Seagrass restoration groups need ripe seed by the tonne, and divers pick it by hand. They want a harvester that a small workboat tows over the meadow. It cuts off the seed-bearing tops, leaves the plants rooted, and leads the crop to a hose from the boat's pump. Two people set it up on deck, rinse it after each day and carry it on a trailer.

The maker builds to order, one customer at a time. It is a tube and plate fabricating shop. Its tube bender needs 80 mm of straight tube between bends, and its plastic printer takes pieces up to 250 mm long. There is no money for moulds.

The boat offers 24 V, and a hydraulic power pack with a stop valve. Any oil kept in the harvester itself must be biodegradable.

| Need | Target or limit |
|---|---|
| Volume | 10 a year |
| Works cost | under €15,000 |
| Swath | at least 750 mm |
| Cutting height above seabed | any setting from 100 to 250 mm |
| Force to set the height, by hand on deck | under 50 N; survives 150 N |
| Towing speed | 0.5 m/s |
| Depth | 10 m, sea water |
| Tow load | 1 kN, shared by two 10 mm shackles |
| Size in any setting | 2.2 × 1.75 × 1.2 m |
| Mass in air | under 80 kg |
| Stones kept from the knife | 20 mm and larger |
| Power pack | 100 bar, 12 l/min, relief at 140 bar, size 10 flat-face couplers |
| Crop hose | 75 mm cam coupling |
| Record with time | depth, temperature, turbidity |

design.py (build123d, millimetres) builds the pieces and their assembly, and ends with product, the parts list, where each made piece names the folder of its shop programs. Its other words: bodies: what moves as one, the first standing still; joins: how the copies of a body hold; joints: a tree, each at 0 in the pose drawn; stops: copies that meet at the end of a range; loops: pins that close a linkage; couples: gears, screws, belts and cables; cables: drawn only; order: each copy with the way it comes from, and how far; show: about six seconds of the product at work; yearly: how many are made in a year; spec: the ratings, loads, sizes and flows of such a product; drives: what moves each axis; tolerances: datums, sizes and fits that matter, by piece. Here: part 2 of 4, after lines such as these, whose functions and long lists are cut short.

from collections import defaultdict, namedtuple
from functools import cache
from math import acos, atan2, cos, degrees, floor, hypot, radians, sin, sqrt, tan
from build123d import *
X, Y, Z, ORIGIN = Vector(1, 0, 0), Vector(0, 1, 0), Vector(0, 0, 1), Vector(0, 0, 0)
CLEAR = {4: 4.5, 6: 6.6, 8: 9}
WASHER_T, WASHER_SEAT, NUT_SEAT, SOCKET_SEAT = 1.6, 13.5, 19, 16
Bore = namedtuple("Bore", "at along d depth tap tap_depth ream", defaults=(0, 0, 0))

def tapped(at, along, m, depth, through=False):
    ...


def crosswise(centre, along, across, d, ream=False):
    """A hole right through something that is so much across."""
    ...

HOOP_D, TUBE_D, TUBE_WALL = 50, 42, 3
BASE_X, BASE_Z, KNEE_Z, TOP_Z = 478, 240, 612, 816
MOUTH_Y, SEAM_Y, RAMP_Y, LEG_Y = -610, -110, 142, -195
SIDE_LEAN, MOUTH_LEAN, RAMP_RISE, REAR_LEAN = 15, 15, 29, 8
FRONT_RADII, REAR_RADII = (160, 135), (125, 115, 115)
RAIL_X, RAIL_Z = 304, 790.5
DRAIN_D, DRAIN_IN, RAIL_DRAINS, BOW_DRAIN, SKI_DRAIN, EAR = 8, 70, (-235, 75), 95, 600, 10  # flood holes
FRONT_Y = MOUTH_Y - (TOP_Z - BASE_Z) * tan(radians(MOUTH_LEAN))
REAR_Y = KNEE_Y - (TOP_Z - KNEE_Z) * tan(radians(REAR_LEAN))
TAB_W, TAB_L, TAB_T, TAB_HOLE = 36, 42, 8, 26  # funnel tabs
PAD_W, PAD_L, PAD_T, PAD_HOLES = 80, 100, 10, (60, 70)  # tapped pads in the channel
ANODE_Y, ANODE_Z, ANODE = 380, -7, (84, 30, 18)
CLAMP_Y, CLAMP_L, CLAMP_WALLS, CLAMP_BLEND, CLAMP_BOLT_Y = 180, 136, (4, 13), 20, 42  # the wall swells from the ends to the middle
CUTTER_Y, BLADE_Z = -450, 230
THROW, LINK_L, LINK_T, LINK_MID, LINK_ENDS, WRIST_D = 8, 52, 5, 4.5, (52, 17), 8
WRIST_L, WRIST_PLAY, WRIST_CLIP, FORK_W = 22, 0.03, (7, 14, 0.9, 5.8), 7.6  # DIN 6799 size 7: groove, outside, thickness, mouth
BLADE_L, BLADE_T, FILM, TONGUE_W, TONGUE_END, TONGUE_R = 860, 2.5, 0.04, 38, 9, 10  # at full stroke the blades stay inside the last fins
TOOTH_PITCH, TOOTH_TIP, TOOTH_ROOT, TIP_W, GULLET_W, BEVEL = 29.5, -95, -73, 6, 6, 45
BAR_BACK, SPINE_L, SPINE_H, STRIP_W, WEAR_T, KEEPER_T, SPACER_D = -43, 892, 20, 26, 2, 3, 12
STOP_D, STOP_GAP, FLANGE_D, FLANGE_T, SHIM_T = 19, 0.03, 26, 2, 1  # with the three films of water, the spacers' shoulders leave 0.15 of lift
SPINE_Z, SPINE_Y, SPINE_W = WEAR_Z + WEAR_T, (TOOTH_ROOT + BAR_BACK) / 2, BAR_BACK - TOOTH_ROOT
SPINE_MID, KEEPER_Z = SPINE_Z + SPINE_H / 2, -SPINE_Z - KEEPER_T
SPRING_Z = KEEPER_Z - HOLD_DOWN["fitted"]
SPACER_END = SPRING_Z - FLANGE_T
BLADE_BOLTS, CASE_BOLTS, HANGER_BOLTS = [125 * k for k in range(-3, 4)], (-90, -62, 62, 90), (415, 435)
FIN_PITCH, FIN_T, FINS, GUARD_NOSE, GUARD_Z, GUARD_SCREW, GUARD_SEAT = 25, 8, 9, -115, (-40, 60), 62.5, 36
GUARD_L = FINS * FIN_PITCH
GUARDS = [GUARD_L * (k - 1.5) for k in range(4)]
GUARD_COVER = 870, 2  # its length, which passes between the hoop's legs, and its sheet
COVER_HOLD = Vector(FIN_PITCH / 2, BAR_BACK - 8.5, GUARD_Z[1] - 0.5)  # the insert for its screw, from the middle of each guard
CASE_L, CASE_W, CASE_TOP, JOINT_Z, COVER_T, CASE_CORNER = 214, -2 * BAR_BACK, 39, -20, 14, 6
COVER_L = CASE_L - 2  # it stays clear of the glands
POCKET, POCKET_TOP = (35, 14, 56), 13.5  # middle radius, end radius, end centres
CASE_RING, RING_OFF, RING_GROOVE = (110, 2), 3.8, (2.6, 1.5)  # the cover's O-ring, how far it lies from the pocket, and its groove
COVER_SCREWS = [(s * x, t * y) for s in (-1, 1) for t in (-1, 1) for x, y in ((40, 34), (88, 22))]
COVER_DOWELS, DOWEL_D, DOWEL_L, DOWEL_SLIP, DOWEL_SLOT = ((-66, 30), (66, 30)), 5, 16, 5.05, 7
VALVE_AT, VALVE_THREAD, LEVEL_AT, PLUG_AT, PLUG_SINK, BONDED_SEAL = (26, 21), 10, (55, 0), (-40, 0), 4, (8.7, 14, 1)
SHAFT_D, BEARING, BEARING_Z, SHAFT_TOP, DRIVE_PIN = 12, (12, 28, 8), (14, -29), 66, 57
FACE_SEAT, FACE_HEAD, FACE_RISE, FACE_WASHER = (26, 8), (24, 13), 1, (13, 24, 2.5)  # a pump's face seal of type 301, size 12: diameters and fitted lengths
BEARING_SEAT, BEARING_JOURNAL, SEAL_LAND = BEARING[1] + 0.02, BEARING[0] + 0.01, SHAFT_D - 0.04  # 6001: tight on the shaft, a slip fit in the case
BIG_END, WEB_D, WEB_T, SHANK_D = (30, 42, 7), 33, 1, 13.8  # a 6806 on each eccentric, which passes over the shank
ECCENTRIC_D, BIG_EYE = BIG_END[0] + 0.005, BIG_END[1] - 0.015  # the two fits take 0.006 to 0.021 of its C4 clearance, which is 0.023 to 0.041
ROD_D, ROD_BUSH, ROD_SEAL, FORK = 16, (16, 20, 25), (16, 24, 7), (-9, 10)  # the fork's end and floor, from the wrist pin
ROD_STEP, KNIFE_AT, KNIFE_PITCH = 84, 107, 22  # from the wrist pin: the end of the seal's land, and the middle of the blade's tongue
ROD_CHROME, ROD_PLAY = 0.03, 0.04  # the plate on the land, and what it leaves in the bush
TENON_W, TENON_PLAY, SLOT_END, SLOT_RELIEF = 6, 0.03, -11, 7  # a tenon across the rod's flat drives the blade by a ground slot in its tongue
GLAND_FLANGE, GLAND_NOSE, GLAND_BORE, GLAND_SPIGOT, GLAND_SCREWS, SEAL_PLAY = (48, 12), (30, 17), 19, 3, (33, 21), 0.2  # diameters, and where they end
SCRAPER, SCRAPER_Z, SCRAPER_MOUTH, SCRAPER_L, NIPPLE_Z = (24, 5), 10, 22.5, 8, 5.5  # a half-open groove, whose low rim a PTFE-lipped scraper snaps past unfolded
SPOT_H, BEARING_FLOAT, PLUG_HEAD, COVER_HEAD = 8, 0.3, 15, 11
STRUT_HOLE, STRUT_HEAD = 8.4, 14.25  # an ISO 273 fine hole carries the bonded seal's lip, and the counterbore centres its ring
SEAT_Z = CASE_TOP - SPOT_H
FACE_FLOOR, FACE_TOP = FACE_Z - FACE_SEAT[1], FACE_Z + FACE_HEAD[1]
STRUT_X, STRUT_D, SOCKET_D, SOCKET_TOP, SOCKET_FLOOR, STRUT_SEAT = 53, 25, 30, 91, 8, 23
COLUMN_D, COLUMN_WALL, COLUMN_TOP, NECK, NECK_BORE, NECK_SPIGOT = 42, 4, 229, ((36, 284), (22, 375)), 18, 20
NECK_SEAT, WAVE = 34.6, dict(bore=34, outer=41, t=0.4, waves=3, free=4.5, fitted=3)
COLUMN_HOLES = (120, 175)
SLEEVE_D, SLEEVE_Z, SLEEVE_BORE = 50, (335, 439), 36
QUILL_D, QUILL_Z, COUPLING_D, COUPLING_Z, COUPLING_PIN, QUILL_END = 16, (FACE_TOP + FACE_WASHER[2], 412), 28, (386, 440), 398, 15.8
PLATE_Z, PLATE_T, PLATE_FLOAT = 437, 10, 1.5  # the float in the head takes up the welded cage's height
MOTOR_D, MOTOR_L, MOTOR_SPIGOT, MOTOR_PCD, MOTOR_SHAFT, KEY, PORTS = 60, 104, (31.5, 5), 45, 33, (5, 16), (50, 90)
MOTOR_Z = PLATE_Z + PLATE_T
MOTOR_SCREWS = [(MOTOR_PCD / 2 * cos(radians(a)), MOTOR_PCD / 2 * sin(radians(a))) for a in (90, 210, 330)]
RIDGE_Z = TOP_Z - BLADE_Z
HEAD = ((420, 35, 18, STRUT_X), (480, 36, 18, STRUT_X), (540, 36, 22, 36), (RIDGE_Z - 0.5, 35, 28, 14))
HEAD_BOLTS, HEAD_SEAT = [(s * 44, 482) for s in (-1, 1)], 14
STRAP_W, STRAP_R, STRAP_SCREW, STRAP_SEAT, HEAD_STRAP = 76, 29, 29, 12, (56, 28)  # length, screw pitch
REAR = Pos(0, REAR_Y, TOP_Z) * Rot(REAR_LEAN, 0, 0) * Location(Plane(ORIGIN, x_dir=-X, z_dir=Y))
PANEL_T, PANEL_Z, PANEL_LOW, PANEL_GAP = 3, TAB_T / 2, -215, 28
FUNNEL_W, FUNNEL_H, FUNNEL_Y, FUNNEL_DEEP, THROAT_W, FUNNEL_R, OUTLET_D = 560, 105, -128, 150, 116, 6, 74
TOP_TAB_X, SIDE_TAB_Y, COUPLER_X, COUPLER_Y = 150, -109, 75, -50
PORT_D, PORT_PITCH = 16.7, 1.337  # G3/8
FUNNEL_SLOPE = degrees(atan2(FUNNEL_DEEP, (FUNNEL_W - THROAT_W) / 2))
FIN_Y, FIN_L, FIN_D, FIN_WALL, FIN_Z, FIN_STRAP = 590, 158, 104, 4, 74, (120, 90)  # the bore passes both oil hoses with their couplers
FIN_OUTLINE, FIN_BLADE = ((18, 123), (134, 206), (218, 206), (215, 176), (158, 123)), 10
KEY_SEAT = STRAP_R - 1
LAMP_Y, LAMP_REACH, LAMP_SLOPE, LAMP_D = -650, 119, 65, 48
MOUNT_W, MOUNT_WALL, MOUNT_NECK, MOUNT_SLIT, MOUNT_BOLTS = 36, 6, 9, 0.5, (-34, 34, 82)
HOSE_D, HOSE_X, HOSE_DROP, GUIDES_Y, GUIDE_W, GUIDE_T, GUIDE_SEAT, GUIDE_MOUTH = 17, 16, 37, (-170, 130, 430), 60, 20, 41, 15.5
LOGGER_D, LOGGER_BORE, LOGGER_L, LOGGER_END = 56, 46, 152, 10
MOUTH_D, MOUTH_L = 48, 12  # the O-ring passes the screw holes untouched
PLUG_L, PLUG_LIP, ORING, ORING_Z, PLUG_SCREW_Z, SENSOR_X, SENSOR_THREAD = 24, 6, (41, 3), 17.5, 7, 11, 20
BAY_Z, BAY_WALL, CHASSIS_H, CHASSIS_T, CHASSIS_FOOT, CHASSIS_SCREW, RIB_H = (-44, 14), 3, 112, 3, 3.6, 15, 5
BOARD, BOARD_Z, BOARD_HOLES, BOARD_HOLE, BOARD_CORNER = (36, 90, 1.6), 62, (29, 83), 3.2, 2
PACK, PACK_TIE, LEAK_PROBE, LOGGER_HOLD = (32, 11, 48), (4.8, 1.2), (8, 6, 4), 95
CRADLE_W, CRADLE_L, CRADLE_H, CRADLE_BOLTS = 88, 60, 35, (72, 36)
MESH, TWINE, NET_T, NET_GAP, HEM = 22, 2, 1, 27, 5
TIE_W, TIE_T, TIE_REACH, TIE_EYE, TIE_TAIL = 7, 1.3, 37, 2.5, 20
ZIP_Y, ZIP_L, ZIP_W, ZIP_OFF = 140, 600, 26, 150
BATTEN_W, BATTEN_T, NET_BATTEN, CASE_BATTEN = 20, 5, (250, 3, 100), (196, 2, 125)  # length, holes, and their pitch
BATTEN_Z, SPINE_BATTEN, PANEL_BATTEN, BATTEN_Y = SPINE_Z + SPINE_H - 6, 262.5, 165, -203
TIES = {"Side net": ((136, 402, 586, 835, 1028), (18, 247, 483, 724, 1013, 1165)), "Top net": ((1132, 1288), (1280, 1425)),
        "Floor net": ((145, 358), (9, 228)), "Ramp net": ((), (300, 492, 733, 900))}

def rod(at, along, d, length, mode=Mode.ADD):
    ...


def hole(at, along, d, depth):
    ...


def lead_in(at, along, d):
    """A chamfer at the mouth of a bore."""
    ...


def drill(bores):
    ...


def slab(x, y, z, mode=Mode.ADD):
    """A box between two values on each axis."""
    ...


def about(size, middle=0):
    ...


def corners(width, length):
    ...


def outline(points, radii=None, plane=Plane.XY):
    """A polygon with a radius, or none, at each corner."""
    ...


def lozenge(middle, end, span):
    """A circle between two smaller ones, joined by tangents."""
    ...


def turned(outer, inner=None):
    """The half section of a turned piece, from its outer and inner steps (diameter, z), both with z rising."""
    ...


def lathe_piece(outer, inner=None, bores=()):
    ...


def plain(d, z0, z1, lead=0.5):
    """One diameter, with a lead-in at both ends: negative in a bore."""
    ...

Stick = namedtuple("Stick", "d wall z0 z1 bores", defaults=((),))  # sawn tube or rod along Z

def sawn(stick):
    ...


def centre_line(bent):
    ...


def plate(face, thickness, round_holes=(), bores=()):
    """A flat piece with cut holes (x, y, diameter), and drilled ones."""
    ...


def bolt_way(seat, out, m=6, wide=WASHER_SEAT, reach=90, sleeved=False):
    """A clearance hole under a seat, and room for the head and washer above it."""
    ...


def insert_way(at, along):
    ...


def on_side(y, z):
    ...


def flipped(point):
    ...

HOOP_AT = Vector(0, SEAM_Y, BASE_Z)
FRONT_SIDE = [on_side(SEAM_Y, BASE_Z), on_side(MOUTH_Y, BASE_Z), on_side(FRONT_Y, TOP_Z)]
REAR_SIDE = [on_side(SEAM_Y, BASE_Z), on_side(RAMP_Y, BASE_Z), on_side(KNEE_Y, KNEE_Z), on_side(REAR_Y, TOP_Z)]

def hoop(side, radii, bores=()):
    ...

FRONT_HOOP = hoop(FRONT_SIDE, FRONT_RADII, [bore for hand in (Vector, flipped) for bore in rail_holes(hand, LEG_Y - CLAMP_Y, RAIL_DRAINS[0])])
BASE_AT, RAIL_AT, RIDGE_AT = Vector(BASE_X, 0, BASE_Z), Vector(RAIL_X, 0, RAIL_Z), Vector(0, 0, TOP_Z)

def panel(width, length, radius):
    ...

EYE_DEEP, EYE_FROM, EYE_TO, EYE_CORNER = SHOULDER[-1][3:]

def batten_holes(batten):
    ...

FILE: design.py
# Its stem guides the blades by their slots, its shoulder limits their lift, and its flange seats a spring.
# The bolt draws it against a laminated shim, which is peeled to set the lift, and again as the strips wear.
STOP_Z, SPACER_TOP = KEEPER_Z - STOP_GAP, SPINE_Z - SHIM_T
BLADE_SPACER = (((FLANGE_D - 0.6, SPACER_END), (FLANGE_D, SPACER_END + 0.3), (FLANGE_D, SPRING_Z), (STOP_D, SPRING_Z), (STOP_D, STOP_Z), (SPACER_D, STOP_Z),
                 (SPACER_D, SPACER_TOP - 0.5), (SPACER_D - 1, SPACER_TOP)), ((6.4, SPACER_END), (6.4, SPACER_TOP)))
KNIFE_X = LINK_L + KNIFE_AT
KNIFE_SCREWS = about(KNIFE_PITCH, KNIFE_X)
# A quarter pitch off centre: the lower blade is the upper turned over, so that at mid stroke each tooth covers a gullet.
GULLETS = [TOOTH_PITCH * (k + 0.25) for k in range(-round(BLADE_L / TOOTH_PITCH / 2), round(BLADE_L / TOOTH_PITCH / 2))]
FLANK = (TOOTH_PITCH - TIP_W - GULLET_W) / 2 / (TOOTH_ROOT - TOOTH_TIP)


def make_blade_spacer():
    return lathe_piece(*BLADE_SPACER)


def gullet(back=0.0):
    """The cutting edge between two teeth, run on past their tips, and set back into the metal."""
    root, tip = TOOTH_ROOT + back, TOOTH_TIP - 2
    half = GULLET_W / 2 + back * (hypot(1, FLANK) - FLANK)
    return [(-half - (root - tip) * FLANK, tip), (-half, root), (half, root), (half + (root - tip) * FLANK, tip)]


def blade_blank(slot=TENON_W):
    """A blade at mid stroke. Its tongue slides over the push rod's tenon, which drives it, and two screws hold it to the flat."""
    end, back, (left, right) = BLADE_L / 2, BAR_BACK - 1, about(TONGUE_W, KNIFE_X)
    jaw = [(slot / 2, SLOT_END), (slot / 2, TONGUE_END - 2), (slot / 2 + 1, TONGUE_END)]
    with BuildSketch() as blank:
        # The slant at one end blunts the half tooth there, which would run out to a needle
        add(outline([(-end, TOOTH_TIP), (GULLETS[-1], TOOTH_TIP), (end, TOOTH_TIP + 11), (end, back), (right, back), (right, TONGUE_END), (left, TONGUE_END), (left, back),
                     (-end, back)], (0, 0, 0, TONGUE_R, TONGUE_R, 4, 4, TONGUE_R, TONGUE_R)))
        with Locations(*((x, 0) for x in KNIFE_SCREWS)):
            Circle(CLEAR[6] / 2, mode=Mode.SUBTRACT)
        with Locations((KNIFE_X, 0)):
            add(outline([*jaw, *((-x, y) for x, y in jaw[::-1])]), mode=Mode.SUBTRACT)
        with Locations((KNIFE_X, SLOT_END)):
            Circle(SLOT_RELIEF / 2, mode=Mode.SUBTRACT)
        with Locations(*((x, 0) for x in GULLETS)):
            add(outline(gullet()), mode=Mode.SUBTRACT)
        with Locations(*((x, SPINE_Y) for x in BLADE_BOLTS)):
            SlotCenterToCenter(2 * THROW + 2, SPACER_D + 0.3, mode=Mode.SUBTRACT)
    return blank.sketch.face()


def make_blade():
    """The wearing part: hardened knife steel, which is rinsed and oiled after each day."""
    with BuildPart() as piece:
        extrude(blade_blank(), BLADE_T, dir=Z)
        bevel = Solid.make_loft([outline(gullet(z / tan(radians(BEVEL))), plane=Plane.XY.offset(z)).outer_wire() for z in (0, BLADE_T)], ruled=True)
        with Locations(*((x, 0, 0) for x in GULLETS)):
            add(bevel, mode=Mode.SUBTRACT)
    return piece.part


def make_blade_guard():
    """A comb that keeps stones from the blades; a finger passes its gaps, so they are covered on deck and trailer,
    and the stop valve is locked shut and the oil uncoupled before anyone reaches in."""
    back, (low, high), top = BAR_BACK - 0.5, GUARD_Z, SPINE_Z + SPINE_H
    under, front = SPACER_END - 5, TOOTH_ROOT - 0.5
    with BuildPart() as piece:
        fin = outline([(back, low), (back, high), (GUARD_NOSE, high), (GUARD_NOSE, low)], (0, 0, 58, 40), Plane.YZ)
        for k in range(FINS):
            extrude(Pos((k - (FINS - 1) / 2) * FIN_PITCH, 0, 0) * fin, FIN_T / 2, both=True)
        for web in ([(back, top), (back, high - 5), (front + 12, high - 8), (front, top + 8), (front, top)], [(back, low), (back, under), (front, under), (front, low + 4)]):
            extrude(outline(web, plane=Plane.YZ), GUARD_L / 2 - 0.5, both=True)
        throat = [(back + 1, top), (front, top), (TOOTH_TIP + 1, 4), (TOOTH_TIP - 3, 4), (TOOTH_TIP - 7, 0), (TOOTH_TIP - 3, -4), (front - 10, -4), (front, under), (back + 1, under)]
        extrude(outline(throat, plane=Plane.YZ), GUARD_L, both=True, mode=Mode.SUBTRACT)
        for x in about(2 * GUARD_SCREW):
            hole((x, SPINE_Y, top), Z, 7, high)
            hole((x, SPINE_Y, GUARD_SEAT), Z, WASHER_SEAT, high)
        slab(about(FIN_PITCH, COVER_HOLD.X), about(16, COVER_HOLD.Y), (COVER_HOLD.Z - 12, COVER_HOLD.Z))  # a boss for the cover's screw
        insert_way(COVER_HOLD, -Z)
    return piece.part


def make_guard_cover():
    """It shuts the guards' gaps on deck and trailer, and stays on the boat during a tow. The sled is drawn with it on."""
    (length, t), back, front, low, high = GUARD_COVER, BAR_BACK - 1, GUARD_NOSE - 1, GUARD_Z[0] - 1, GUARD_Z[1]
    section = [(back, high), (front, high), (front, low), (back, low), (back, low - t), (front - t, low - t), (front - t, high + t), (back, high + t)]
    with BuildPart() as piece:
        extrude(outline(section, (0, t, t, 0, 0, 2 * t, 2 * t, 0), Plane.YZ), length / 2, both=True)
        for x in GUARDS:
            hole((x + COVER_HOLD.X, COVER_HOLD.Y, high), Z, CLEAR[6], t)
    return piece.part


# ======================================================================================== cutter drive
SHAFT_WAY, COVER_LOW, COVER_TAP, DOWEL_DEEP = 20, JOINT_Z - COVER_T, 15, DOWEL_L / 2 + 2
BEARING_TOP, BEARING_FLOOR, COVER_SEAT, PLUG_SEAT = BEARING_Z[0] + BEARING[2], BEARING_Z[1] - BEARING_FLOAT, COVER_LOW + 7, COVER_LOW + PLUG_SINK
ROD_SEAL_X, ROD_WAY, SEAT_DRAIN = CASE_L / 2 - GLAND_SPIGOT - ROD_SEAL[2], ROD_D + 1.5, 6
ROD_BUSH_X = ROD_SEAL_X - ROD_BUSH[2]
CASE_FACE_BORES = [tapped((x, BAR_BACK, SPINE_MID), Y, 6, 17) for x in CASE_BOLTS]
CASE_BACK_BORES = [*(tapped((x, CASE_W / 2, ANODE_Z), -Y, 6, 10) for x in about(PAD_HOLES[0])),
                   *(tapped((x, CASE_W / 2, BATTEN_Z), -Y, 6, 16) for x in batten_holes(CASE_BATTEN)),
                   LEVEL_BORE := tapped((LEVEL_AT[0], CASE_W / 2, LEVEL_AT[1]), -Y, 8, 12)._replace(depth=CASE_W / 2 - POCKET[1] + 1)]
VALVE_BORE = tapped((*VALVE_AT, CASE_TOP), -Z, 10, VALVE_THREAD + 3)._replace(depth=CASE_TOP - POCKET_TOP)
CASE_END_BORES = {s: [tapped((s * CASE_L / 2, y, s * LINK_MID + z), X * -s, 4, 10) for y, z in corners(*GLAND_SCREWS)] for s in (1, -1)}


def round_pocket(off):
    """The outline that lies so far outside the links' pocket."""
    return lozenge(POCKET[0] + off, POCKET[1] + off, POCKET[2])


def make_drive_case():
    """It is sealed all round, and holds biodegradable gear oil up to its level screw. The air above the oil cushions the 6 cm3 that the rods
    sweep to a swing of 0.1 bar, and the relief valve lets off anything over 0.35."""
    with BuildPart() as piece:
        extrude(Pos(0, 0, JOINT_Z) * panel(CASE_L, CASE_W, CASE_CORNER), CASE_TOP - JOINT_Z)
        extrude(Pos(0, 0, JOINT_Z) * round_pocket(0), POCKET_TOP - JOINT_Z, dir=Z, mode=Mode.SUBTRACT)
        hole(ORIGIN, Z, BEARING_SEAT, BEARING_TOP)
        lead_in(Z * POCKET_TOP, Z, BEARING_SEAT)
        hole(ORIGIN, Z, SHAFT_WAY, CASE_TOP)
        hole(Z * FACE_FLOOR, Z, FACE_SEAT[0], CASE_TOP)
        hole(Z * SEAT_Z, Z, COLUMN_D + 0.3, SPOT_H)
        lead_in(Z * SEAT_Z, -Z, FACE_SEAT[0])
        slab(about(SEAT_DRAIN), (0, CASE_W), (SEAT_Z, CASE_TOP), Mode.SUBTRACT)
        for s in (-1, 1):
            hole((s * STRUT_X, 0, SEAT_Z), Z, SOCKET_D + 0.2, SPOT_H)
            hole((s * STRUT_X, 0, STRUT_SEAT), Z, STRUT_HOLE, CASE_TOP)
            hole((s * STRUT_X, 0, STRUT_SEAT), -Z, STRUT_HEAD, STRUT_SEAT)
            for d, x in ((ROD_WAY, POCKET[2]), (ROD_BUSH[1], ROD_BUSH_X), (ROD_SEAL[1], ROD_SEAL_X)):
                hole((s * x, 0, s * LINK_MID), X * s, d, CASE_L)
            lead_in((s * ROD_SEAL_X, 0, s * LINK_MID), X * -s, ROD_BUSH[1])
            lead_in((s * CASE_L / 2, 0, s * LINK_MID), X * -s, ROD_SEAL[1])
        for x, y in COVER_DOWELS:
            hole((x, y, JOINT_Z), Z, DOWEL_D, DOWEL_DEEP)
        drill([*CASE_FACE_BORES, *CASE_BACK_BORES, *CASE_END_BORES[1], *CASE_END_BORES[-1], VALVE_BORE, *(tapped((x, y, JOINT_Z), Z, 6, COVER_TAP) for x, y in COVER_SCREWS)])
    return piece.part


PLUG_BORE = tapped((*PLUG_AT, PLUG_SEAT), Z, 8, JOINT_Z - PLUG_SEAT, through=True)


def make_case_cover():
    joint = Plane.XY.offset(JOINT_Z)
    with BuildPart() as piece:
        extrude(joint * panel(COVER_L, CASE_W, CASE_CORNER), -COVER_T)
        with BuildSketch(joint):
            add(round_pocket(RING_OFF + RING_GROOVE[0] / 2))
            add(round_pocket(RING_OFF - RING_GROOVE[0] / 2), mode=Mode.SUBTRACT)
        extrude(amount=-RING_GROOVE[1], mode=Mode.SUBTRACT)
        hole(Z * BEARING_FLOOR, Z, BEARING_SEAT, COVER_T)
        hole(Z * (BEARING_FLOOR - 1.5), Z, SHAFT_WAY, COVER_T)
        lead_in(Z * JOINT_Z, -Z, BEARING_SEAT)
        for x, y in COVER_SCREWS:
            bolt_way((x, y, COVER_SEAT), -Z, wide=COVER_HEAD)
        hole(PLUG_BORE.at, -Z, PLUG_HEAD, PLUG_SINK)
        drill([PLUG_BORE])
        hole((*COVER_DOWELS[0], JOINT_Z), -Z, DOWEL_SLIP, DOWEL_DEEP)
        with BuildSketch(joint):
            with Locations(COVER_DOWELS[1]):
                SlotOverall(DOWEL_SLOT, DOWEL_SLIP)
        extrude(amount=-DOWEL_DEEP, mode=Mode.SUBTRACT)
    return piece.part


# A gland shuts each rod seal in its bore. Its scraper stands further from the seal than the stroke is long, with grease between them, so no
# part of the rod passes from the sea to the seal. Fresh grease lifts the scraper's lip and drives the old out. A bellows would pump at this depth and speed.
GLAND_FOOT, GLAND_PILOT = SEAL_PLAY - GLAND_SPIGOT, ROD_SEAL[1] - 0.1
SCRAPER_GROOVE = (SCRAPER_Z, SCRAPER_Z + SCRAPER[1])
NIPPLE_BORE = tapped((0, GLAND_FLANGE[0] / 2, NIPPLE_Z), -Y, 6, 8)._replace(depth=(GLAND_FLANGE[0] - GLAND_BORE) / 2 + 1)
ROD_GLAND = (((GLAND_PILOT - 1, GLAND_FOOT), (GLAND_PILOT, GLAND_FOOT + 0.5), (GLAND_PILOT, 0), *plain(GLAND_FLANGE[0], 0, GLAND_FLANGE[1]),
              (GLAND_NOSE[0], GLAND_FLANGE[1]), (GLAND_NOSE[0], GLAND_NOSE[1] - 1), (GLAND_NOSE[0] - 2, GLAND_NOSE[1])),
             ((GLAND_BORE, GLAND_FOOT), (GLAND_BORE, SCRAPER_Z), (SCRAPER_MOUTH, SCRAPER_Z), (SCRAPER_MOUTH, GLAND_NOSE[1] - 0.5), (SCRAPER_MOUTH + 1, GLAND_NOSE[1])),
             [NIPPLE_BORE, *(Bore(Vector(x, y, 0), Z, CLEAR[4], GLAND_FLANGE[1]) for y, x in corners(*GLAND_SCREWS))])


def make_rod_gland():
    """The origin lies on the case's end face."""
    with BuildPart() as piece:
        add(lathe_piece(*ROD_GLAND))
        hole(Z * SCRAPER_Z, Z, *SCRAPER)
    return piece.part


CHEEK_Z, SHAFT_LOW, STUB_Z, BLANK_D = WEB_T + BIG_END[2], BEARING_Z[1], FACE_TOP + 2, WEB_D + 2 * THROW + 1
ECCENTRIC_BLANK = ((SHAFT_D - 1, SHAFT_LOW), (BEARING_JOURNAL, SHAFT_LOW + 0.5), (BEARING_JOURNAL, SHAFT_LOW + BEARING[2]), (SHANK_D, SHAFT_LOW + BEARING[2]),
                   (SHANK_D, -CHEEK_Z), (BLANK_D, -CHEEK_Z), (BLANK_D, CHEEK_Z), (SHANK_D, CHEEK_Z), (SHANK_D, BEARING_Z[0]), (BEARING_JOURNAL, BEARING_Z[0]),
                   (BEARING_JOURNAL, BEARING_TOP), (SEAL_LAND, BEARING_TOP + 0.5), (SEAL_LAND, STUB_Z - 1), (SHAFT_D - 0.3, STUB_Z),
                   (SHAFT_D - 0.3, SHAFT_TOP - 1), (SHAFT_D - 1.5, SHAFT_TOP))
DRIVE_BORE = crosswise(Z * DRIVE_PIN, Y, QUILL_D, 5)


def make_eccentric_shaft():
    """Nothing rolls or slides on it, as the face seal's head turns with it, so it is not hardened."""
    with BuildPart() as piece:
        revolve(turned(ECCENTRIC_BLANK), Axis.Z)
        hole(Z * -CHEEK_Z, Z, BLANK_D + 2, 2 * CHEEK_Z)
        for s in (-1, 1):
            rod(X * (s * THROW), Z * s, WEB_D, WEB_T)
            rod(X * (s * THROW), Z * s, ECCENTRIC_D, CHEEK_Z)
        drill([DRIVE_BORE])
    return piece.part


LINK_EYES = ((0, BIG_EYE), (LINK_L, WRIST_D))


def link_blank():
    big, small = (d / 2 for d in LINK_ENDS)
    way = X.rotate(Axis.Z, degrees(acos((big - small) / LINK_L)))
    near, far = way * big, X * LINK_L + way * small
    with BuildSketch() as blank:
        with BuildLine():
            ThreePointArc(near, (-big, 0), (near.X, -near.Y))
            Line((near.X, -near.Y), (far.X, -far.Y))
            ThreePointArc((far.X, -far.Y), (LINK_L + small, 0), far)
            Line(far, near)
        make_face()
    return blank.sketch.face()


def make_blade_link():
    with BuildPart() as piece:
        extrude(link_blank(), LINK_T, dir=Z)
        for x, d in LINK_EYES:
            hole(X * x, Z, d, LINK_T)
            lead_in(X * x, Z, d)
    return piece.part


ROD_LAND, ROD_END, ROD_FLAT = ROD_D - ROD_PLAY - 2 * ROD_CHROME, KNIFE_AT + TONGUE_W / 2, FILM / 2 + BLADE_T - LINK_MID
FLAT_FROM, TENON = KNIFE_AT - TONGUE_W / 2 - 1, about(TENON_W - TENON_PLAY, KNIFE_AT)
PUSH_ROD = (((ROD_LAND - 1, FORK[0]), (ROD_LAND, FORK[0] + 1), (ROD_LAND, ROD_STEP), (ROD_D - 1, ROD_STEP + 2), (ROD_D - 1, ROD_END - 1), (ROD_D - 3, ROD_END)), None,
            [Bore(X * (ROD_D / 2), -X, WRIST_D - 0.2, ROD_D, ream=WRIST_D),
             *(tapped((ROD_FLAT, 0, z), X, 6, ROD_D / 2 - ROD_FLAT, through=True) for z in about(KNIFE_PITCH, KNIFE_AT))])


def make_push_rod():
    """The origin lies on the wrist pin. The land is hard chromed; seal and scraper go on over the thinner end without meeting flat or tenon."""
    with BuildPart() as piece:
        add(lathe_piece(*PUSH_ROD))
        slab(about(FORK_W), about(2 * ROD_D), FORK, Mode.SUBTRACT)
        for floor_x, span in ((ROD_FLAT, (FLAT_FROM, TENON[0])), (ROD_FLAT - BLADE_T, TENON), (ROD_FLAT, (TENON[1], ROD_END))):
            slab((-ROD_D, floor_x), about(2 * ROD_D), span, Mode.SUBTRACT)
    return piece.part


WRIST_PIN, WRIST_GROOVE = plain(WRIST_D - WRIST_PLAY, *about(WRIST_L)), about(WRIST_CLIP[2] + 0.1)
CLIP_DROP = (LINK_T + FORK_W) / 4


def make_wrist_pin():
    """A slip fit in fork and link, either way up. Its clip lies shut in between the link and the lower prong, and holds it both ways;
    with the cover off the clip is pushed out along the link, and the pin is drawn by its tail."""
    with BuildPart() as piece:
        revolve(turned(WRIST_PIN), Axis.Z)
        revolve(turned([(2 * WRIST_D, z) for z in WRIST_GROOVE], [(WRIST_CLIP[0], z) for z in WRIST_GROOVE]), Axis.Z, mode=Mode.SUBTRACT)
    return piece.part


STRUT_FOOT, STRUT_TOP = SEAT_Z + SOCKET_FLOOR, PLATE_Z - SOCKET_FLOOR
COLUMN_STRUT = Stick(STRUT_D, 0, STRUT_FOOT, STRUT_TOP, (tapped(Z * STRUT_FOOT, Z, 8, 25), tapped(Z * STRUT_TOP, -Z, 8, 25)))
# Tube, neck and sleeve are pressed into one column, which a wave washer holds up in the motor plate's recess.
COLUMN_TUBE = Stick(COLUMN_D, COLUMN_WALL, SEAT_Z + WAVE["fitted"], COLUMN_TOP,
                    (crosswise(Z * DRIVE_PIN, Y, COLUMN_D, DRAIN_D), *(crosswise(Z * z, way, COLUMN_D, 4) for z in COLUMN_HOLES for way in (X, Y))))
DRIVE_TUBE = (((QUILL_D, QUILL_Z[0]), (QUILL_D, COUPLING_Z[0] - 2), (QUILL_END, COUPLING_Z[0] - 1), (QUILL_END, QUILL_Z[1] - 0.5), (QUILL_END - 1, QUILL_Z[1])),
              [(SHAFT_D, z) for z in QUILL_Z], (DRIVE_BORE, crosswise(Z * COUPLING_PIN, Y, QUILL_D, 5)))
SPIGOT_D, (NECK_D, NECK_STEP), (STEM_D, STEM_TOP) = NECK_SEAT + 0.05, *NECK
STEM_SEAT = STEM_D - 0.1
COLUMN_NECK = (((SPIGOT_D - 2, COLUMN_TOP - NECK_SPIGOT), (SPIGOT_D, COLUMN_TOP - NECK_SPIGOT + 1), (SPIGOT_D, COLUMN_TOP), (NECK_D, COLUMN_TOP), (NECK_D, NECK_STEP - 1),
                (NECK_D - 2, NECK_STEP), (STEM_D, NECK_STEP), (STEM_D, STEM_TOP - 0.5), (STEM_D - 1, STEM_TOP)), ((NECK_BORE, COLUMN_TOP - NECK_SPIGOT), (NECK_BORE, STEM_TOP)))
CHAMBER_Z = COUPLING_Z[0] - 6
COUPLING_SLEEVE = (((SLEEVE_D - 12, SLEEVE_Z[0]), (SLEEVE_D, SLEEVE_Z[0] + 8), (SLEEVE_D, SLEEVE_Z[1] - 0.4), (SLEEVE_D - 0.8, SLEEVE_Z[1])),
                   ((STEM_SEAT + 1, SLEEVE_Z[0]), (STEM_SEAT, SLEEVE_Z[0] + 0.5), (STEM_SEAT, STEM_TOP), (NECK_BORE, STEM_TOP), (NECK_BORE, CHAMBER_Z), (SLEEVE_BORE, CHAMBER_Z), (SLEEVE_BORE, SLEEVE_Z[1])))
STRUT_SOCKET = (plain(SOCKET_D, SEAT_Z, SOCKET_TOP), ((CLEAR[8], SEAT_Z), (CLEAR[8], STRUT_FOOT), (STRUT_D + 0.2, STRUT_FOOT), (STRUT_D + 0.2, SOCKET_TOP - 0.5), (STRUT_D + 1.2, SOCKET_TOP)))
COUPLING = (plain(COUPLING_D, *COUPLING_Z), plain(QUILL_D, *COUPLING_Z, lead=-0.5), [crosswise(Z * COUPLING_PIN, Y, COUPLING_D, 5)])
KEYWAY_TO = QUILL_D / 2 + 2.3  # DIN 6885


def make_column_strut():
    return sawn(COLUMN_STRUT)


def make_column_tube():
    with BuildPart() as piece:
        add(sawn(COLUMN_TUBE))
        hole(Z * COLUMN_TOP, -Z, NECK_SEAT, NECK_SPIGOT + 1)
    return piece.part


def make_drive_tube():
    return lathe_piece(*DRIVE_TUBE)


def make_column_neck():
    return lathe_piece(*COLUMN_NECK)


def make_coupling_sleeve():
    return lathe_piece(*COUPLING_SLEEVE)


def make_strut_socket():
    return lathe_piece(*STRUT_SOCKET)


def make_coupling():
    with BuildPart() as piece:
        add(lathe_piece(*COUPLING))
        slab((0, KEYWAY_TO), about(KEY[0]), COUPLING_Z, Mode.SUBTRACT)
    return piece.part


PLATE_OUTLINE, PILOT_D = (MOTOR_D / 2 + 1, SOCKET_D / 2, STRUT_X), MOTOR_SPIGOT[0] + 0.1
RECESS_D, MOTOR_SEAT = SLEEVE_D + 0.2, 5.5
PLATE_HOLES = [*((x, y, CLEAR[6]) for x, y in MOTOR_SCREWS), *((x, 0, CLEAR[8]) for x in about(2 * STRUT_X))]


def make_motor_plate():
    with BuildPart() as piece:
        extrude(lozenge(*PLATE_OUTLINE), PLATE_T, dir=Z)
        for x, y, d in ((0, 0, PILOT_D), *PLATE_HOLES):
            hole((x, y, 0), Z, d, PLATE_T)
        lead_in(Z * PLATE_T, -Z, PILOT_D)
        hole(ORIGIN, Z, RECESS_D, SLEEVE_Z[1] - PLATE_Z)
        for x, y in MOTOR_SCREWS:
            hole((x, y, 0), Z, COVER_HEAD, MOTOR_SEAT)
    return piece.part


@cache
def head():
    """The black head of the column: it closes round the motor and its plate, and is strapped to the ridge."""
    with BuildPart() as piece:
        loft([Pos(0, 0, z) * lozenge(*sizes) for z, *sizes in HEAD])
        extrude(Pos(0, 0, PLATE_Z - PLATE_FLOAT) * lozenge(PLATE_OUTLINE[0] + 0.4, PLATE_OUTLINE[1] + 0.4, STRUT_X), PLATE_T + 2 * PLATE_FLOAT, dir=Z, mode=Mode.SUBTRACT)
        hole(ORIGIN, Z, SLEEVE_D + 2, PLATE_Z)
        hole(Z * PLATE_Z, Z, MOTOR_D + 4, PLATE_T + MOTOR_L + 2)  # a hose at the ports' window rinses this gap
        hole((0, -MOTOR_D, RIDGE_Z), Y, TUBE_D, 2 * MOTOR_D)
        for x in about(2 * STRUT_X):
            hole((x, 0, 0), Z, SOCKET_D + 0.4, PLATE_Z)
            hole((x, 0, PLATE_Z), Z, 15, PLATE_T + 10)
        for x, z in HEAD_BOLTS:
            for s in (-1, 1):
                hole((x, 0, z), Y * s, CLEAR[6], MOTOR_D)
                hole((x, s * HEAD_SEAT, z), Y * s, SOCKET_SEAT, MOTOR_D)
        for x, y in corners(2 * STRAP_SCREW, HEAD_STRAP[1]):
            insert_way((x, y, HEAD[-1][0]), -Z)
    return piece.part


def make_head_front():
    with BuildPart() as piece:
        add(head())
        split(bisect_by=Plane.XZ)
    return piece.part


def make_head_rear():
    with BuildPart() as piece:
        add(head())
        split(bisect_by=Plane.XZ, keep=Keep.BOTTOM)
        with BuildSketch(Plane.XZ):
            with Locations((0, MOTOR_Z + sum(PORTS) / 2)):
                SlotCenterToCenter(PORTS[1] - PORTS[0], 27, rotation=90)
        extrude(amount=-MOTOR_D, mode=Mode.SUBTRACT)
    return piece.part


def ridge_strap(length, screw_pitch):
    with BuildPart() as piece:
        slab(about(STRAP_W), about(length), (0.5, STRAP_SEAT))
        rod((0, -length / 2, 0), Y, 2 * STRAP_R, length)
        split(bisect_by=Plane.XY.offset(0.5))
        hole((0, -length, 0), Y, TUBE_D, 2 * length)
        for x, y in corners(2 * STRAP_SCREW, screw_pitch):
            bolt_way((x, y, STRAP_SEAT), Z)
    return piece.part


def make_head_strap():
    return ridge_strap(*HEAD_STRAP)


# ======================================================================================== funnel
def hoop_half_width(y):
    return on_side(0, TOP_Z + y * cos(radians(REAR_LEAN))).X


SIDE_TAB_LEAN = degrees(atan2(hoop_half_width(-1) - hoop_half_width(0), 1))
TABS = [*(Pos(x, -HOOP_D / 2, -PANEL_Z) * Rot(0, 0, 180) for x in about(2 * TOP_TAB_X)),
        *(Pos(s * hoop_half_width(SIDE_TAB_Y), SIDE_TAB_Y, -PANEL_Z) * Rot(0, 0, s * (90 + SIDE_TAB_LEAN)) * Pos(0, HOOP_D / 2, 0) for s in (-1, 1))]

TAB_BOLTS = [(tab * Pos(0, TAB_HOLE, 0)).position for tab in TABS]
PANEL_SCREWS = [middle + x for middle in about(2 * PANEL_BATTEN) for x in batten_holes(NET_BATTEN)]


def make_rear_panel():
    top, low = (hoop_half_width(y) - PANEL_GAP / cos(radians(SIDE_TAB_LEAN)) for y in (-PANEL_GAP, PANEL_LOW))
    with BuildPart() as piece:
        extrude(outline([(-low, PANEL_LOW), (low, PANEL_LOW), (top, -PANEL_GAP), (-top, -PANEL_GAP)], (8, 8, *[REAR_RADII[-1] - PANEL_GAP] * 2)), PANEL_T)
        extrude(Pos(0, FUNNEL_Y) * panel(FUNNEL_W - 6, FUNNEL_H - 2, 4), PANEL_T, mode=Mode.SUBTRACT)
        for at in TAB_BOLTS:
            hole((at.X, at.Y, 0), Z, 8, PANEL_T)
        for x in about(2 * COUPLER_X):
            hole((x, COUPLER_Y, 0), Z, PORT_D + 0.5, PANEL_T)
        for x in PANEL_SCREWS:
            hole((x, BATTEN_Y, 0), Z, CLEAR[6], PANEL_T)
    return piece.part


WALL_SIDE = Pos((FUNNEL_W + THROAT_W) / 4, 0, -FUNNEL_DEEP / 2) * Rot(0, FUNNEL_SLOPE, 0)  # the middle of one slanted side, inside


def make_funnel_wall():
    """A strip bent to a V with a flat throat; the origin lies inside the throat."""
    t, a = PANEL_T, radians(FUNNEL_SLOPE)
    half = [(THROAT_W / 2, 0), (FUNNEL_W / 2, -FUNNEL_DEEP), (FUNNEL_W / 2 + t * sin(a), t * cos(a) - FUNNEL_DEEP), (THROAT_W / 2 + t * tan(a / 2), t)]
    radii = (FUNNEL_R, 0, 0, FUNNEL_R + t)
    with BuildPart() as piece:
        extrude(outline([*half, *((-x, z) for x, z in half[::-1])], (*radii, *radii[::-1]), Plane.XZ), FUNNEL_H / 2, both=True)
        hole(ORIGIN, Z, OUTLET_D, t)
    return piece.part


LOGGER_PAD_BORES = [tapped((x, y, PAD_T), -Z, 6, PAD_T, through=True) for x, y in corners(*CRADLE_BOLTS)]


def make_logger_pad():
    """It is TIG welded along its two long sides only, so that the beads keep clear of its threads."""
    return plate(panel(CRADLE_W, CRADLE_L, 6), PAD_T, bores=LOGGER_PAD_BORES)


def make_funnel_cheek():
    land = PANEL_T + 5
    wide, narrow = FUNNEL_W / 2 + land, THROAT_W / 2 + land * tan(radians(FUNNEL_SLOPE / 2))
    half = [(wide, 0), (wide, land * 0.5), (narrow, FUNNEL_DEEP + land)]
    return plate(outline([*half, *((-x, y) for x, y in half[::-1])], (0, 0, 12, 12, 0, 0)), PANEL_T)


# ======================================================================================== fittings
def make_finned_guide():
    """The oil hoses from the boat are lashed in it, and loop down to their couplers without pull; the origin lies on the ridge's axis."""
    with BuildPart() as piece:
        rod(Z * FIN_Z, Y, FIN_D, FIN_L)
        foot = STRAP_W / 2
        extrude(outline([(-foot, 0.5), (foot, 0.5), (foot, 20), (foot - 8, 36), (8 - foot, 36), (-foot, 20)], plane=Plane.XZ), FIN_L, dir=Y)
        with BuildPart() as fin:
            extrude(outline(FIN_OUTLINE, (0, 30, 14, 14, 0), Plane.YZ), FIN_BLADE / 2, both=True)
            fillet(fin.edges().filter_by(Axis.X, reverse=True).filter_by(lambda e: e.center().Z > FIN_OUTLINE[0][1] + 1), FIN_BLADE / 2 - 1)
        hole((0, -1, FIN_Z), Y, FIN_D - 2 * FIN_WALL, 2 * FIN_L)
        hole(-Y, Y, TUBE_D, 2 * FIN_L)
        for x, y in corners(2 * STRAP_SCREW, FIN_STRAP[1]):
            insert_way((x, FIN_L / 2 + y, 0.5), Z)
    return piece.part


def make_fin_strap():
    """A screw through it into the ridge keeps the finned guide upright."""
    with BuildPart() as piece:
        add(ridge_strap(*FIN_STRAP))
        hole(ORIGIN, Z, 5.3, STRAP_R)
        hole(Z * KEY_SEAT, Z, 10, STRAP_R)
    return piece.part


def make_lamp_mount():
    """One of two jaws that squeeze the top rail and a torch, with a slit left between their faces."""
    with BuildPart() as piece:
        with BuildSketch(Plane.XZ) as jaws:
            Circle(TUBE_D / 2 + MOUNT_WALL)
            with Locations((LAMP_REACH, 0)):
                Circle(LAMP_D / 2 + MOUNT_WALL)
            ear_end = MOUNT_BOLTS[0] - SOCKET_SEAT / 2 - 1
            with Locations((ear_end, 0)):
                Rectangle(LAMP_REACH - ear_end, 2 * MOUNT_NECK, align=(Align.MIN, Align.CENTER))
            fillet(jaws.vertices().filter_by(lambda v: abs(v.Y) > 1 and v.X > ear_end + 1), 4)
        extrude(amount=MOUNT_W / 2, both=True)
        split(bisect_by=Plane.XY.offset(MOUNT_SLIT / 2))
        hole((0, -MOUNT_W, 0), Y, TUBE_D, 2 * MOUNT_W)
        hole((LAMP_REACH, -MOUNT_W, 0), Y, LAMP_D, 2 * MOUNT_W)
        for x in MOUNT_BOLTS:
            bolt_way((x, 0, MOUNT_NECK), Z, wide=SOCKET_SEAT)
    return piece.part


def make_hose_guide():
    """It hangs under the ridge, and a hose clips in from each side; the origin lies on the ridge's axis."""
    with BuildPart() as piece:
        extrude(Pos(0, -HOSE_DROP + 4) * panel(GUIDE_W, 38, 12), GUIDE_T / 2, both=True)
        hole(Z * -GUIDE_T, Z, TUBE_D, 2 * GUIDE_T)
        for x in about(2 * HOSE_X):
            hole((x, -HOSE_DROP, -GUIDE_T), Z, HOSE_D + 2, 2 * GUIDE_T)
            slab((x, 3 * x), about(GUIDE_MOUTH, -HOSE_DROP), about(2 * GUIDE_T), Mode.SUBTRACT)
        hole(ORIGIN, -Y, 5.3, GUIDE_SEAT)
        hole(Y * -GUIDE_SEAT, -Y, 10, GUIDE_SEAT)
    return piece.part


# ======================================================================================== logger
GROOVE_D, GROOVE_W, PLUG_D, PLUG_STEP = LOGGER_BORE - 1.6 * ORING[1], 4, LOGGER_BORE - 0.15, MOUTH_D - 0.15
LOGGER_CASE = (((LOGGER_D - 1, 0), (LOGGER_D, 0.5), (LOGGER_D, LOGGER_L - 4), (LOGGER_D - 8, LOGGER_L)),
               ((MOUTH_D + 1, 0), (MOUTH_D, 0.5), (MOUTH_D, MOUTH_L), (LOGGER_BORE, MOUTH_L + 3), (LOGGER_BORE, LOGGER_L - LOGGER_END), (0, LOGGER_L - LOGGER_END), (0, LOGGER_L)),
               [crosswise(Z * PLUG_SCREW_Z, Y, LOGGER_D, CLEAR[4])])
LOGGER_PLUG = (((LOGGER_D - 1, -PLUG_LIP), (LOGGER_D, 0.5 - PLUG_LIP), (LOGGER_D, 0), (PLUG_STEP, 0), (PLUG_STEP, MOUTH_L - 1), (PLUG_D, MOUTH_L),
                (PLUG_D, PLUG_L - 1), (PLUG_D - 2, PLUG_L)), None,
               [*(tapped((x, 0, -PLUG_LIP), Z, 10, SENSOR_THREAD + 3)._replace(depth=PLUG_L + PLUG_LIP) for x in about(2 * SENSOR_X)),
                *(tapped((0, s * PLUG_STEP / 2, PLUG_SCREW_Z), Y * -s, 4, 10.5) for s in (-1, 1)),
                *(Bore(Vector(0, y, PLUG_L), -Z, 2.3, 10) for y in about(2 * CHASSIS_SCREW))])


def make_logger_case():
    return lathe_piece(*LOGGER_CASE)


def make_logger_plug():
    with BuildPart() as piece:
        add(lathe_piece(*LOGGER_PLUG))
        revolve(turned([(LOGGER_D, z) for z in about(GROOVE_W, ORING_Z)], [(GROOVE_D, z) for z in about(GROOVE_W, ORING_Z)]), Axis.Z, mode=Mode.SUBTRACT)
    return piece.part


BAY_R = LOGGER_D / 2 + 0.2 + BAY_WALL


def make_sensor_bay():
    with BuildPart() as piece:
        rod(Z * BAY_Z[0], Z, 2 * BAY_R, BAY_Z[1] - BAY_Z[0])
        hole(Z * (BAY_Z[0] + BAY_WALL), Z, 2 * (BAY_R - BAY_WALL), LOGGER_L)
        drill([crosswise(Z * PLUG_SCREW_Z, Y, 2 * BAY_R, CLEAR[4])])
        for k in range(6):
            way = X.rotate(Axis.Z, 30 * k)
            drill([crosswise(Z * (BAY_Z[0] + z), way, 2 * BAY_R, 7) for z in (11, 26)])
            hole(X.rotate(Axis.Z, 60 * k) * 17 + Z * BAY_Z[0], Z, 8, BAY_WALL)
    return piece.part


BOARD_Y = CHASSIS_T / 2 + RIB_H


def make_logger_chassis():
    """It stands on the plug, with the board on one side and the cells on the other."""
    with BuildPart() as piece:
        rod(ORIGIN, Z, LOGGER_BORE - 2, CHASSIS_FOOT)
        slab(about(BOARD[0] + 4), about(CHASSIS_T), (0, CHASSIS_H))
        for x in about(BOARD_HOLES[0]):
            slab(about(7, x), (0, BOARD_Y), (0, CHASSIS_H))
        for x in about(PACK[0] + 2.6):
            slab(about(2, x), (-7, 0), (0, BOARD_Z + PACK[2] / 2))
        for x in about(2 * SENSOR_X):
            slab(about(10, x), (-5, 9), (0, CHASSIS_FOOT + 6), Mode.SUBTRACT)
        for y in about(2 * CHASSIS_SCREW):
            hole((0, y, 0), Z, BOARD_HOLE, CHASSIS_FOOT)
        for x, z in corners(*BOARD_HOLES):
            hole((x, BOARD_Y, BOARD_Z + z), -Y, 2.3, RIB_H + CHASSIS_T)
        for z in about(PACK[2] + PACK_TIE[1] + 1, BOARD_Z):
            slab(about(PACK_TIE[0] + 1.2), about(2 * CHASSIS_T), about(PACK_TIE[1] + 1, z), Mode.SUBTRACT)
    return piece.part


def make_logger_board():
    return plate(panel(*BOARD[:2], BOARD_CORNER), BOARD[2], [(x, y, BOARD_HOLE) for x, y in corners(*BOARD_HOLES)])


def make_logger_cradle():
    """One of two jaws round the logger; the origin lies on its axis."""
    with BuildPart() as piece:
        extrude(Pos(0, 0, 0.5) * panel(CRADLE_W, CRADLE_L, 6), CRADLE_H - 0.5)
        hole((0, -CRADLE_L, 0), Y, LOGGER_D, 2 * CRADLE_L)
        for x, y in corners(*CRADLE_BOLTS):
            hole((x, y, 0), Z, CLEAR[6], CRADLE_H)
    return piece.part


# ======================================================================================== net
def lying_on(a, b, out):
    """The plane of a net that lies on two lengthwise tubes: its X runs rearward, its Y from the first tube to the second."""
    normal = Y.cross(b - a).normalized()
    return Plane(a + normal * (TUBE_D / 2 if normal.dot(out) > 0 else -TUBE_D / 2 - NET_T), x_dir=Y, z_dir=normal)


NET_PLANES = {"Side net": lying_on(BASE_AT, RAIL_AT, X), "Top net": lying_on(RAIL_AT, RIDGE_AT, Z), "Floor net": Plane.XY.offset(BASE_Z + TUBE_D / 2),
              "Ramp net": Plane(Pos(0, RAMP_Y, BASE_Z) * Rot(RAMP_RISE, 0, 0)).offset(TUBE_D / 2)}


@cache
def ties(name):
    """Each port tie of a net: its own plane, the point where it holds the hem, and the way on into the net."""
    plane, found = NET_PLANES[name].offset(NET_T / 2), []
    inside = {"Side net": on_side(0, KNEE_Z), "Top net": RAIL_AT}.get(name, Vector(0, RAMP_Y, BASE_Z))
    for bent, stations in zip((FRONT_HOOP, hoop(REAR_SIDE, REAR_RADII)), TIES[name]):
        line = centre_line(bent)
        for station in stations:
            centre, along = line.position_at(station / line.length) + HOOP_AT, line.tangent_at(station / line.length)
            run = plane.z_dir.cross(along).normalized()
            run *= 1 if run.dot(inside - centre) > 0 else -1
            up = along.cross(run)
            lift = (plane.origin - centre).dot(plane.z_dir) / up.dot(plane.z_dir)
            eye = centre + up * lift + run * sqrt(TIE_REACH ** 2 - lift ** 2)
            found.append((Plane(centre, x_dir=eye - centre, z_dir=-along if name == "Ramp net" else along), eye, run))  # its tail clears the next net
    return found


def mirrored(plane):
    return Plane(flipped(plane.origin), x_dir=flipped(plane.x_dir), z_dir=-flipped(plane.z_dir))


def clipped(points, a, b):
    """What of a polygon lies more than a hem's width to the left of the line from a to b."""
    length = hypot(b[0] - a[0], b[1] - a[1])
    depth = [((b[0] - a[0]) * (y - a[1]) - (b[1] - a[1]) * (x - a[0])) / length - HEM for x, y in points]
    kept = []
    for p, q, d, e in zip(points, points[1:] + points[:1], depth, depth[1:] + depth[:1]):
        if d >= 0:
            kept.append(p)
        if d * e < 0:
            kept.append((p[0] + (q[0] - p[0]) * d / (d - e), p[1] + (q[1] - p[1]) * d / (d - e)))
    return kept


def area(points):
    return sum(p[0] * q[1] - q[0] * p[1] for p, q in zip(points, points[1:] + points[:1])) / 2


def box_corners(x, y):
    return [(x[0], y[0]), (x[1], y[0]), (x[1], y[1]), (x[0], y[1])]


def netting(name, shape, notches=(), slits=(), both_sides=False):
    """Square mesh inside a hem, with notches in its edge and an eyelet at each tie."""
    plane, openings = NET_PLANES[name], [box_corners(*slit) for slit in slits]
    bound = [((x[0] - TWINE, x[1] + TWINE), (y[0] - TWINE, y[1] + TWINE)) for x, y in (*notches, *slits)]
    for _, eye, run in ties(name):
        for point, way in [(eye, run), (flipped(eye), flipped(run))][:1 + both_sides]:
            side = plane.z_dir.cross(way) * (TIE_W / 2 + 2)
            eyelet = [plane.to_local_coords(point + way * (TIE_EYE + k) + side * s) for k, s in ((-0.1, -1), (5, -1), (5, 1), (-0.1, 1))]
            openings.append([(p.X, p.Y) for p in eyelet])
            middle = plane.to_local_coords(point + way * TIE_EYE)
            bound.append((about(MESH, middle.X), about(MESH, middle.Y)))
    rim = [(p.X, p.Y) for edge in shape.outer_wire().order_edges() for p in ([edge @ 0] if edge.geom_type == GeomType.LINE else [edge @ (k / 4) for k in range(4)])]
    rim, size = rim if area(rim) > 0 else rim[::-1], shape.bounding_box()
    for i in range(floor(size.min.X / MESH), floor(size.max.X / MESH) + 2):
        for j in range(floor(size.min.Y / MESH), floor(size.max.Y / MESH) + 2):
            x, y = about(MESH - TWINE, i * MESH), about(MESH - TWINE, j * MESH)
            for u, v in bound:
                if x[0] < u[1] and u[0] < x[1] and y[0] < v[1] and v[0] < y[1]:
                    x, y = max((((x[0], u[0]), y), ((u[1], x[1]), y), (x, (y[0], v[0])), (x, (v[1], y[1]))), key=lambda b: area(box_corners(*b)))
            cell = box_corners(x, y) if min(x[1] - x[0], y[1] - y[0]) > TWINE else []
            for a, b in zip(rim, rim[1:] + rim[:1]):
                cell = cell and clipped(cell, a, b)
            if area(cell) > 40:
                openings.append(cell)
    with BuildSketch() as hem:
        add(shape)
        for notch in notches:
            add(outline(box_corners(*notch)), mode=Mode.SUBTRACT)
    return Solid.extrude(Face(hem.sketch.face().outer_wire(), [Wire.make_polygon(cell) for cell in openings]), Z * NET_T)


def seam(name, other):
    """The Y in one net's plane at which the other's face crosses it."""
    a, b = NET_PLANES[name], NET_PLANES[other]
    return (b.origin - a.origin).dot(b.z_dir) / a.y_dir.dot(b.z_dir)


def inset(points, gaps):
    """A polygon that runs anticlockwise, with each side moved in by its gap."""
    sides = [(p + Z.cross(q - p).normalized() * gap, (q - p).normalized()) for p, q, gap in zip(points, points[1:] + points[:1], gaps)]
    meets = [p + u * ((q - p).cross(v).Z / u.cross(v).Z) for (p, u), (q, v) in zip(sides[-1:] + sides[:-1], sides)]
    return [(p.X, p.Y) for p in meets]


def flat_in(name, point):
    local = NET_PLANES[name].to_local_coords(point)
    return Vector(local.X, local.Y)


SHOULDER_SPAN, MOUNT_SPAN = about(2 * EYE_TO + 8, LEG_Y), about(MOUNT_W + 6, LAMP_Y)
CLAMP_SPANS, CLAMP_NOTCH = [about(CLAMP_L - 30, y) for y in about(2 * CLAMP_Y, LEG_Y)], 6


@cache
def make_side_net():
    points = [flat_in("Side net", p) for p in (FRONT_SIDE[1], *REAR_SIDE[1:], FRONT_SIDE[2])]
    top = seam("Side net", "Top net")
    shape = outline(inset(points, [NET_GAP] * 3 + [points[-1].Y - top, NET_GAP]), (FRONT_RADII[0] - NET_GAP, REAR_RADII[0] - NET_GAP, REAR_RADII[1] - NET_GAP, 0, 0))
    return netting("Side net", shape, [(SHOULDER_SPAN, (top - 135, top + 1)), (MOUNT_SPAN, (top - 36, top + 1)),
                                       *((span, about(2 * CLAMP_NOTCH, NET_GAP)) for span in CLAMP_SPANS)])


@cache
def make_top_net():
    edge, ridge = seam("Top net", "Side net") - NET_T, flat_in("Top net", RIDGE_AT + Z * (TUBE_D / 2 + NET_T)).Y - 0.1
    drop = TOP_Z - RAIL_Z
    front, rear = FRONT_Y + NET_GAP, REAR_Y - NET_GAP
    shape = outline([(front + drop * tan(radians(MOUTH_LEAN)), edge), (rear, edge), (rear, ridge), (front, ridge)])
    notches = [(SHOULDER_SPAN, (edge - 1, edge + 54)), (MOUNT_SPAN, (edge - 1, edge + 38)),
               (about(80, CUTTER_Y), (ridge - 44, ridge + 1)), ((FIN_Y - 3, REAR_Y), (ridge - 42, ridge + 1))]
    return netting("Top net", shape, notches, [(about(ZIP_L - 30, ZIP_Y), about(8, ZIP_OFF))])


NET_HALF, NET_KINK = BASE_X - NET_GAP, (TUBE_D / 2 + NET_T) * tan(radians(RAMP_RISE / 2))


# A batten lies along X, with its screws along Z; the origin lies on the hem that it clamps.
CUTTER_BATTENS = [*((NET_BATTEN, Location(Plane((x, CUTTER_Y + BAR_BACK + NET_T, BLADE_Z + BATTEN_Z), X, Y))) for x in about(2 * SPINE_BATTEN)),
                  (CASE_BATTEN, Location(Plane((0, CUTTER_Y + CASE_W / 2 + NET_T, BLADE_Z + BATTEN_Z), X, Y)))]
PANEL_BATTENS = [(NET_BATTEN, REAR * Pos(x, BATTEN_Y, PANEL_Z - NET_T) * Rot(180, 0, 0)) for x in about(2 * PANEL_BATTEN)]


def batten_bores(batten):
    return [Bore(Vector(x, 0, BATTEN_T), -Z, CLEAR[6], BATTEN_T) for x in batten_holes(batten)]


def make_net_batten():
    return plate(outline(box_corners(about(NET_BATTEN[0]), about(BATTEN_W))), BATTEN_T, bores=batten_bores(NET_BATTEN))


def make_case_batten():
    return plate(outline(box_corners(about(CASE_BATTEN[0]), about(BATTEN_W))), BATTEN_T, bores=batten_bores(CASE_BATTEN))


def hemmed(name, net, battens):
    """A net with a flap turned down from it behind each batten."""
    plane, flaps = NET_PLANES[name].offset(NET_T * 0.6), []
    for batten, at in battens:
        high = (at.position - plane.origin).dot(plane.z_dir) / Plane(at).y_dir.dot(plane.z_dir)
        flap = plate(outline(box_corners(about(batten[0]), (-high, BATTEN_W / 2))), NET_T, [(x, 0, CLEAR[6]) for x in batten_holes(batten)])
        flaps.append(Location(NET_PLANES[name]).inverse() * at * Pos(0, 0, -NET_T) * flap)
    with BuildPart() as piece:
        add([net, *flaps])
    return piece.part


@cache
def make_floor_net():
    front, edges = CUTTER_Y + BAR_BACK, about(2 * NET_HALF)
    notches = [(about(CASE_L + 4), (front - 1, CUTTER_Y + CASE_W / 2)), *((about(20, x), about(TUBE_D + 4, LEG_Y)) for x in edges),
               *((about(2 * CLAMP_NOTCH, x), span) for x in edges for span in CLAMP_SPANS)]
    return hemmed("Floor net", netting("Floor net", outline(box_corners(edges, (front, RAMP_Y - NET_KINK))), notches, both_sides=True), CUTTER_BATTENS)


@cache
def make_ramp_net():
    plane, back = NET_PLANES["Ramp net"].offset(NET_T), Plane(REAR).offset(PANEL_Z)
    end = (back.origin - plane.origin).dot(back.z_dir) / plane.y_dir.dot(back.z_dir)
    points = [flat_in("Ramp net", p) for p in (flipped(REAR_SIDE[1]), REAR_SIDE[1], REAR_SIDE[2], flipped(REAR_SIDE[2]))]
    shape = inset(points, (NET_KINK, NET_GAP, points[2].Y - end + 0.2, NET_GAP))
    net = netting("Ramp net", outline(shape), [(about(40, x), (end - 70, end + 1)) for x in about(2 * shape[2][0])], both_sides=True)
    return hemmed("Ramp net", net, PANEL_BATTENS)


def make_cable_tie():
    def loop(grow):
        big, small = HOOP_D / 2 + 0.1 + grow, TIE_EYE + grow
        a = acos((big - small) / TIE_REACH)
        near, far = Vector(big * cos(a), big * sin(a)), Vector(TIE_REACH + small * cos(a), small * sin(a))
        return Face(Wire([Edge.make_three_point_arc(near, (-big, 0), (near.X, -near.Y)), Edge.make_line((near.X, -near.Y), (far.X, -far.Y)),
                          Edge.make_three_point_arc((far.X, -far.Y), (TIE_REACH + small, 0), far), Edge.make_line(far, near)]))
    with BuildPart() as piece:
        extrude(loop(TIE_T), TIE_W / 2, both=True)
        with Locations(Rot(0, 0, 50) * Pos(HOOP_D / 2 + 2.5, -3, 0)):
            Box(4, 6, TIE_W + 1)
            Box(TIE_TAIL, TIE_T, TIE_W, align=(Align.MIN, Align.CENTER, Align.CENTER))
        extrude(loop(0), TIE_W, both=True, mode=Mode.SUBTRACT)
    return piece.part


def make_battery_tie():
    """It runs round the pack and through the chassis; the origin lies in the middle of what it holds."""
    (wide, thick), deep = PACK_TIE, PACK[1] + CHASSIS_T
    with BuildPart() as piece:
        extrude(Plane.YZ * panel(deep + 2 * thick, PACK[2] + 2 * thick, thick), wide / 2, both=True)
        slab(about(wide + 2), (-deep / 2 - 5, -deep / 2), about(6))
        slab(about(2 * wide), about(deep), about(PACK[2]), Mode.SUBTRACT)
    return piece.part


def make_zip():
    with BuildPart() as piece:
        slab(about(ZIP_L), about(ZIP_W), (0, 1))
        slab(about(ZIP_L - 30), about(9), (0, 3))
        slab(about(22, 30 - ZIP_L / 2), about(15), (0, 8))
        slab(about(34, 52 - ZIP_L / 2), about(10), (6, 8))
    return piece.part


# ======================================================================================== bought parts
def hexagon(across, z, height, mode=Mode.ADD):
    corner = X * (across / sqrt(3))
    add(Solid.extrude(Face(Wire.make_polygon([corner.rotate(Axis.Z, 60 * k) + Z * z for k in range(6)])), Z * height), mode=mode)


def shank(d, length):
    return (d * 0.8, -length), (d, d * 0.1 - length), (d, 0)


@cache
def cap_screw(m, length):
    head_d = {5: 8.5, 6: 10, 8: 13}[m]
    with BuildPart() as piece:
        revolve(turned((*shank(m, length), (head_d, 0), (head_d, m * 0.9), (head_d * 0.9, m))), Axis.Z)
        hexagon({5: 4, 6: 5, 8: 6}[m], m * 0.45, m, Mode.SUBTRACT)
    return piece.part


@cache
def button_screw(m, length):
    head_d = {4: 7.6, 6: 10.5}[m]
    with BuildPart() as piece:
        revolve(turned((*shank(m, length), (head_d, 0), (head_d, m * 0.1), (head_d * 0.85, m * 0.3), (head_d * 0.5, m * 0.55))), Axis.Z)
        hexagon({4: 2.5, 6: 4}[m], m * 0.2, m, Mode.SUBTRACT)
    return piece.part


def tapping_screw(d, length):
    return lathe_piece(((d * 0.2, -length), (d, d * 0.8 - length), (d, 0), (d * 1.9, 0), (d * 1.9, d * 0.48), (d * 1.27, d * 0.83)))
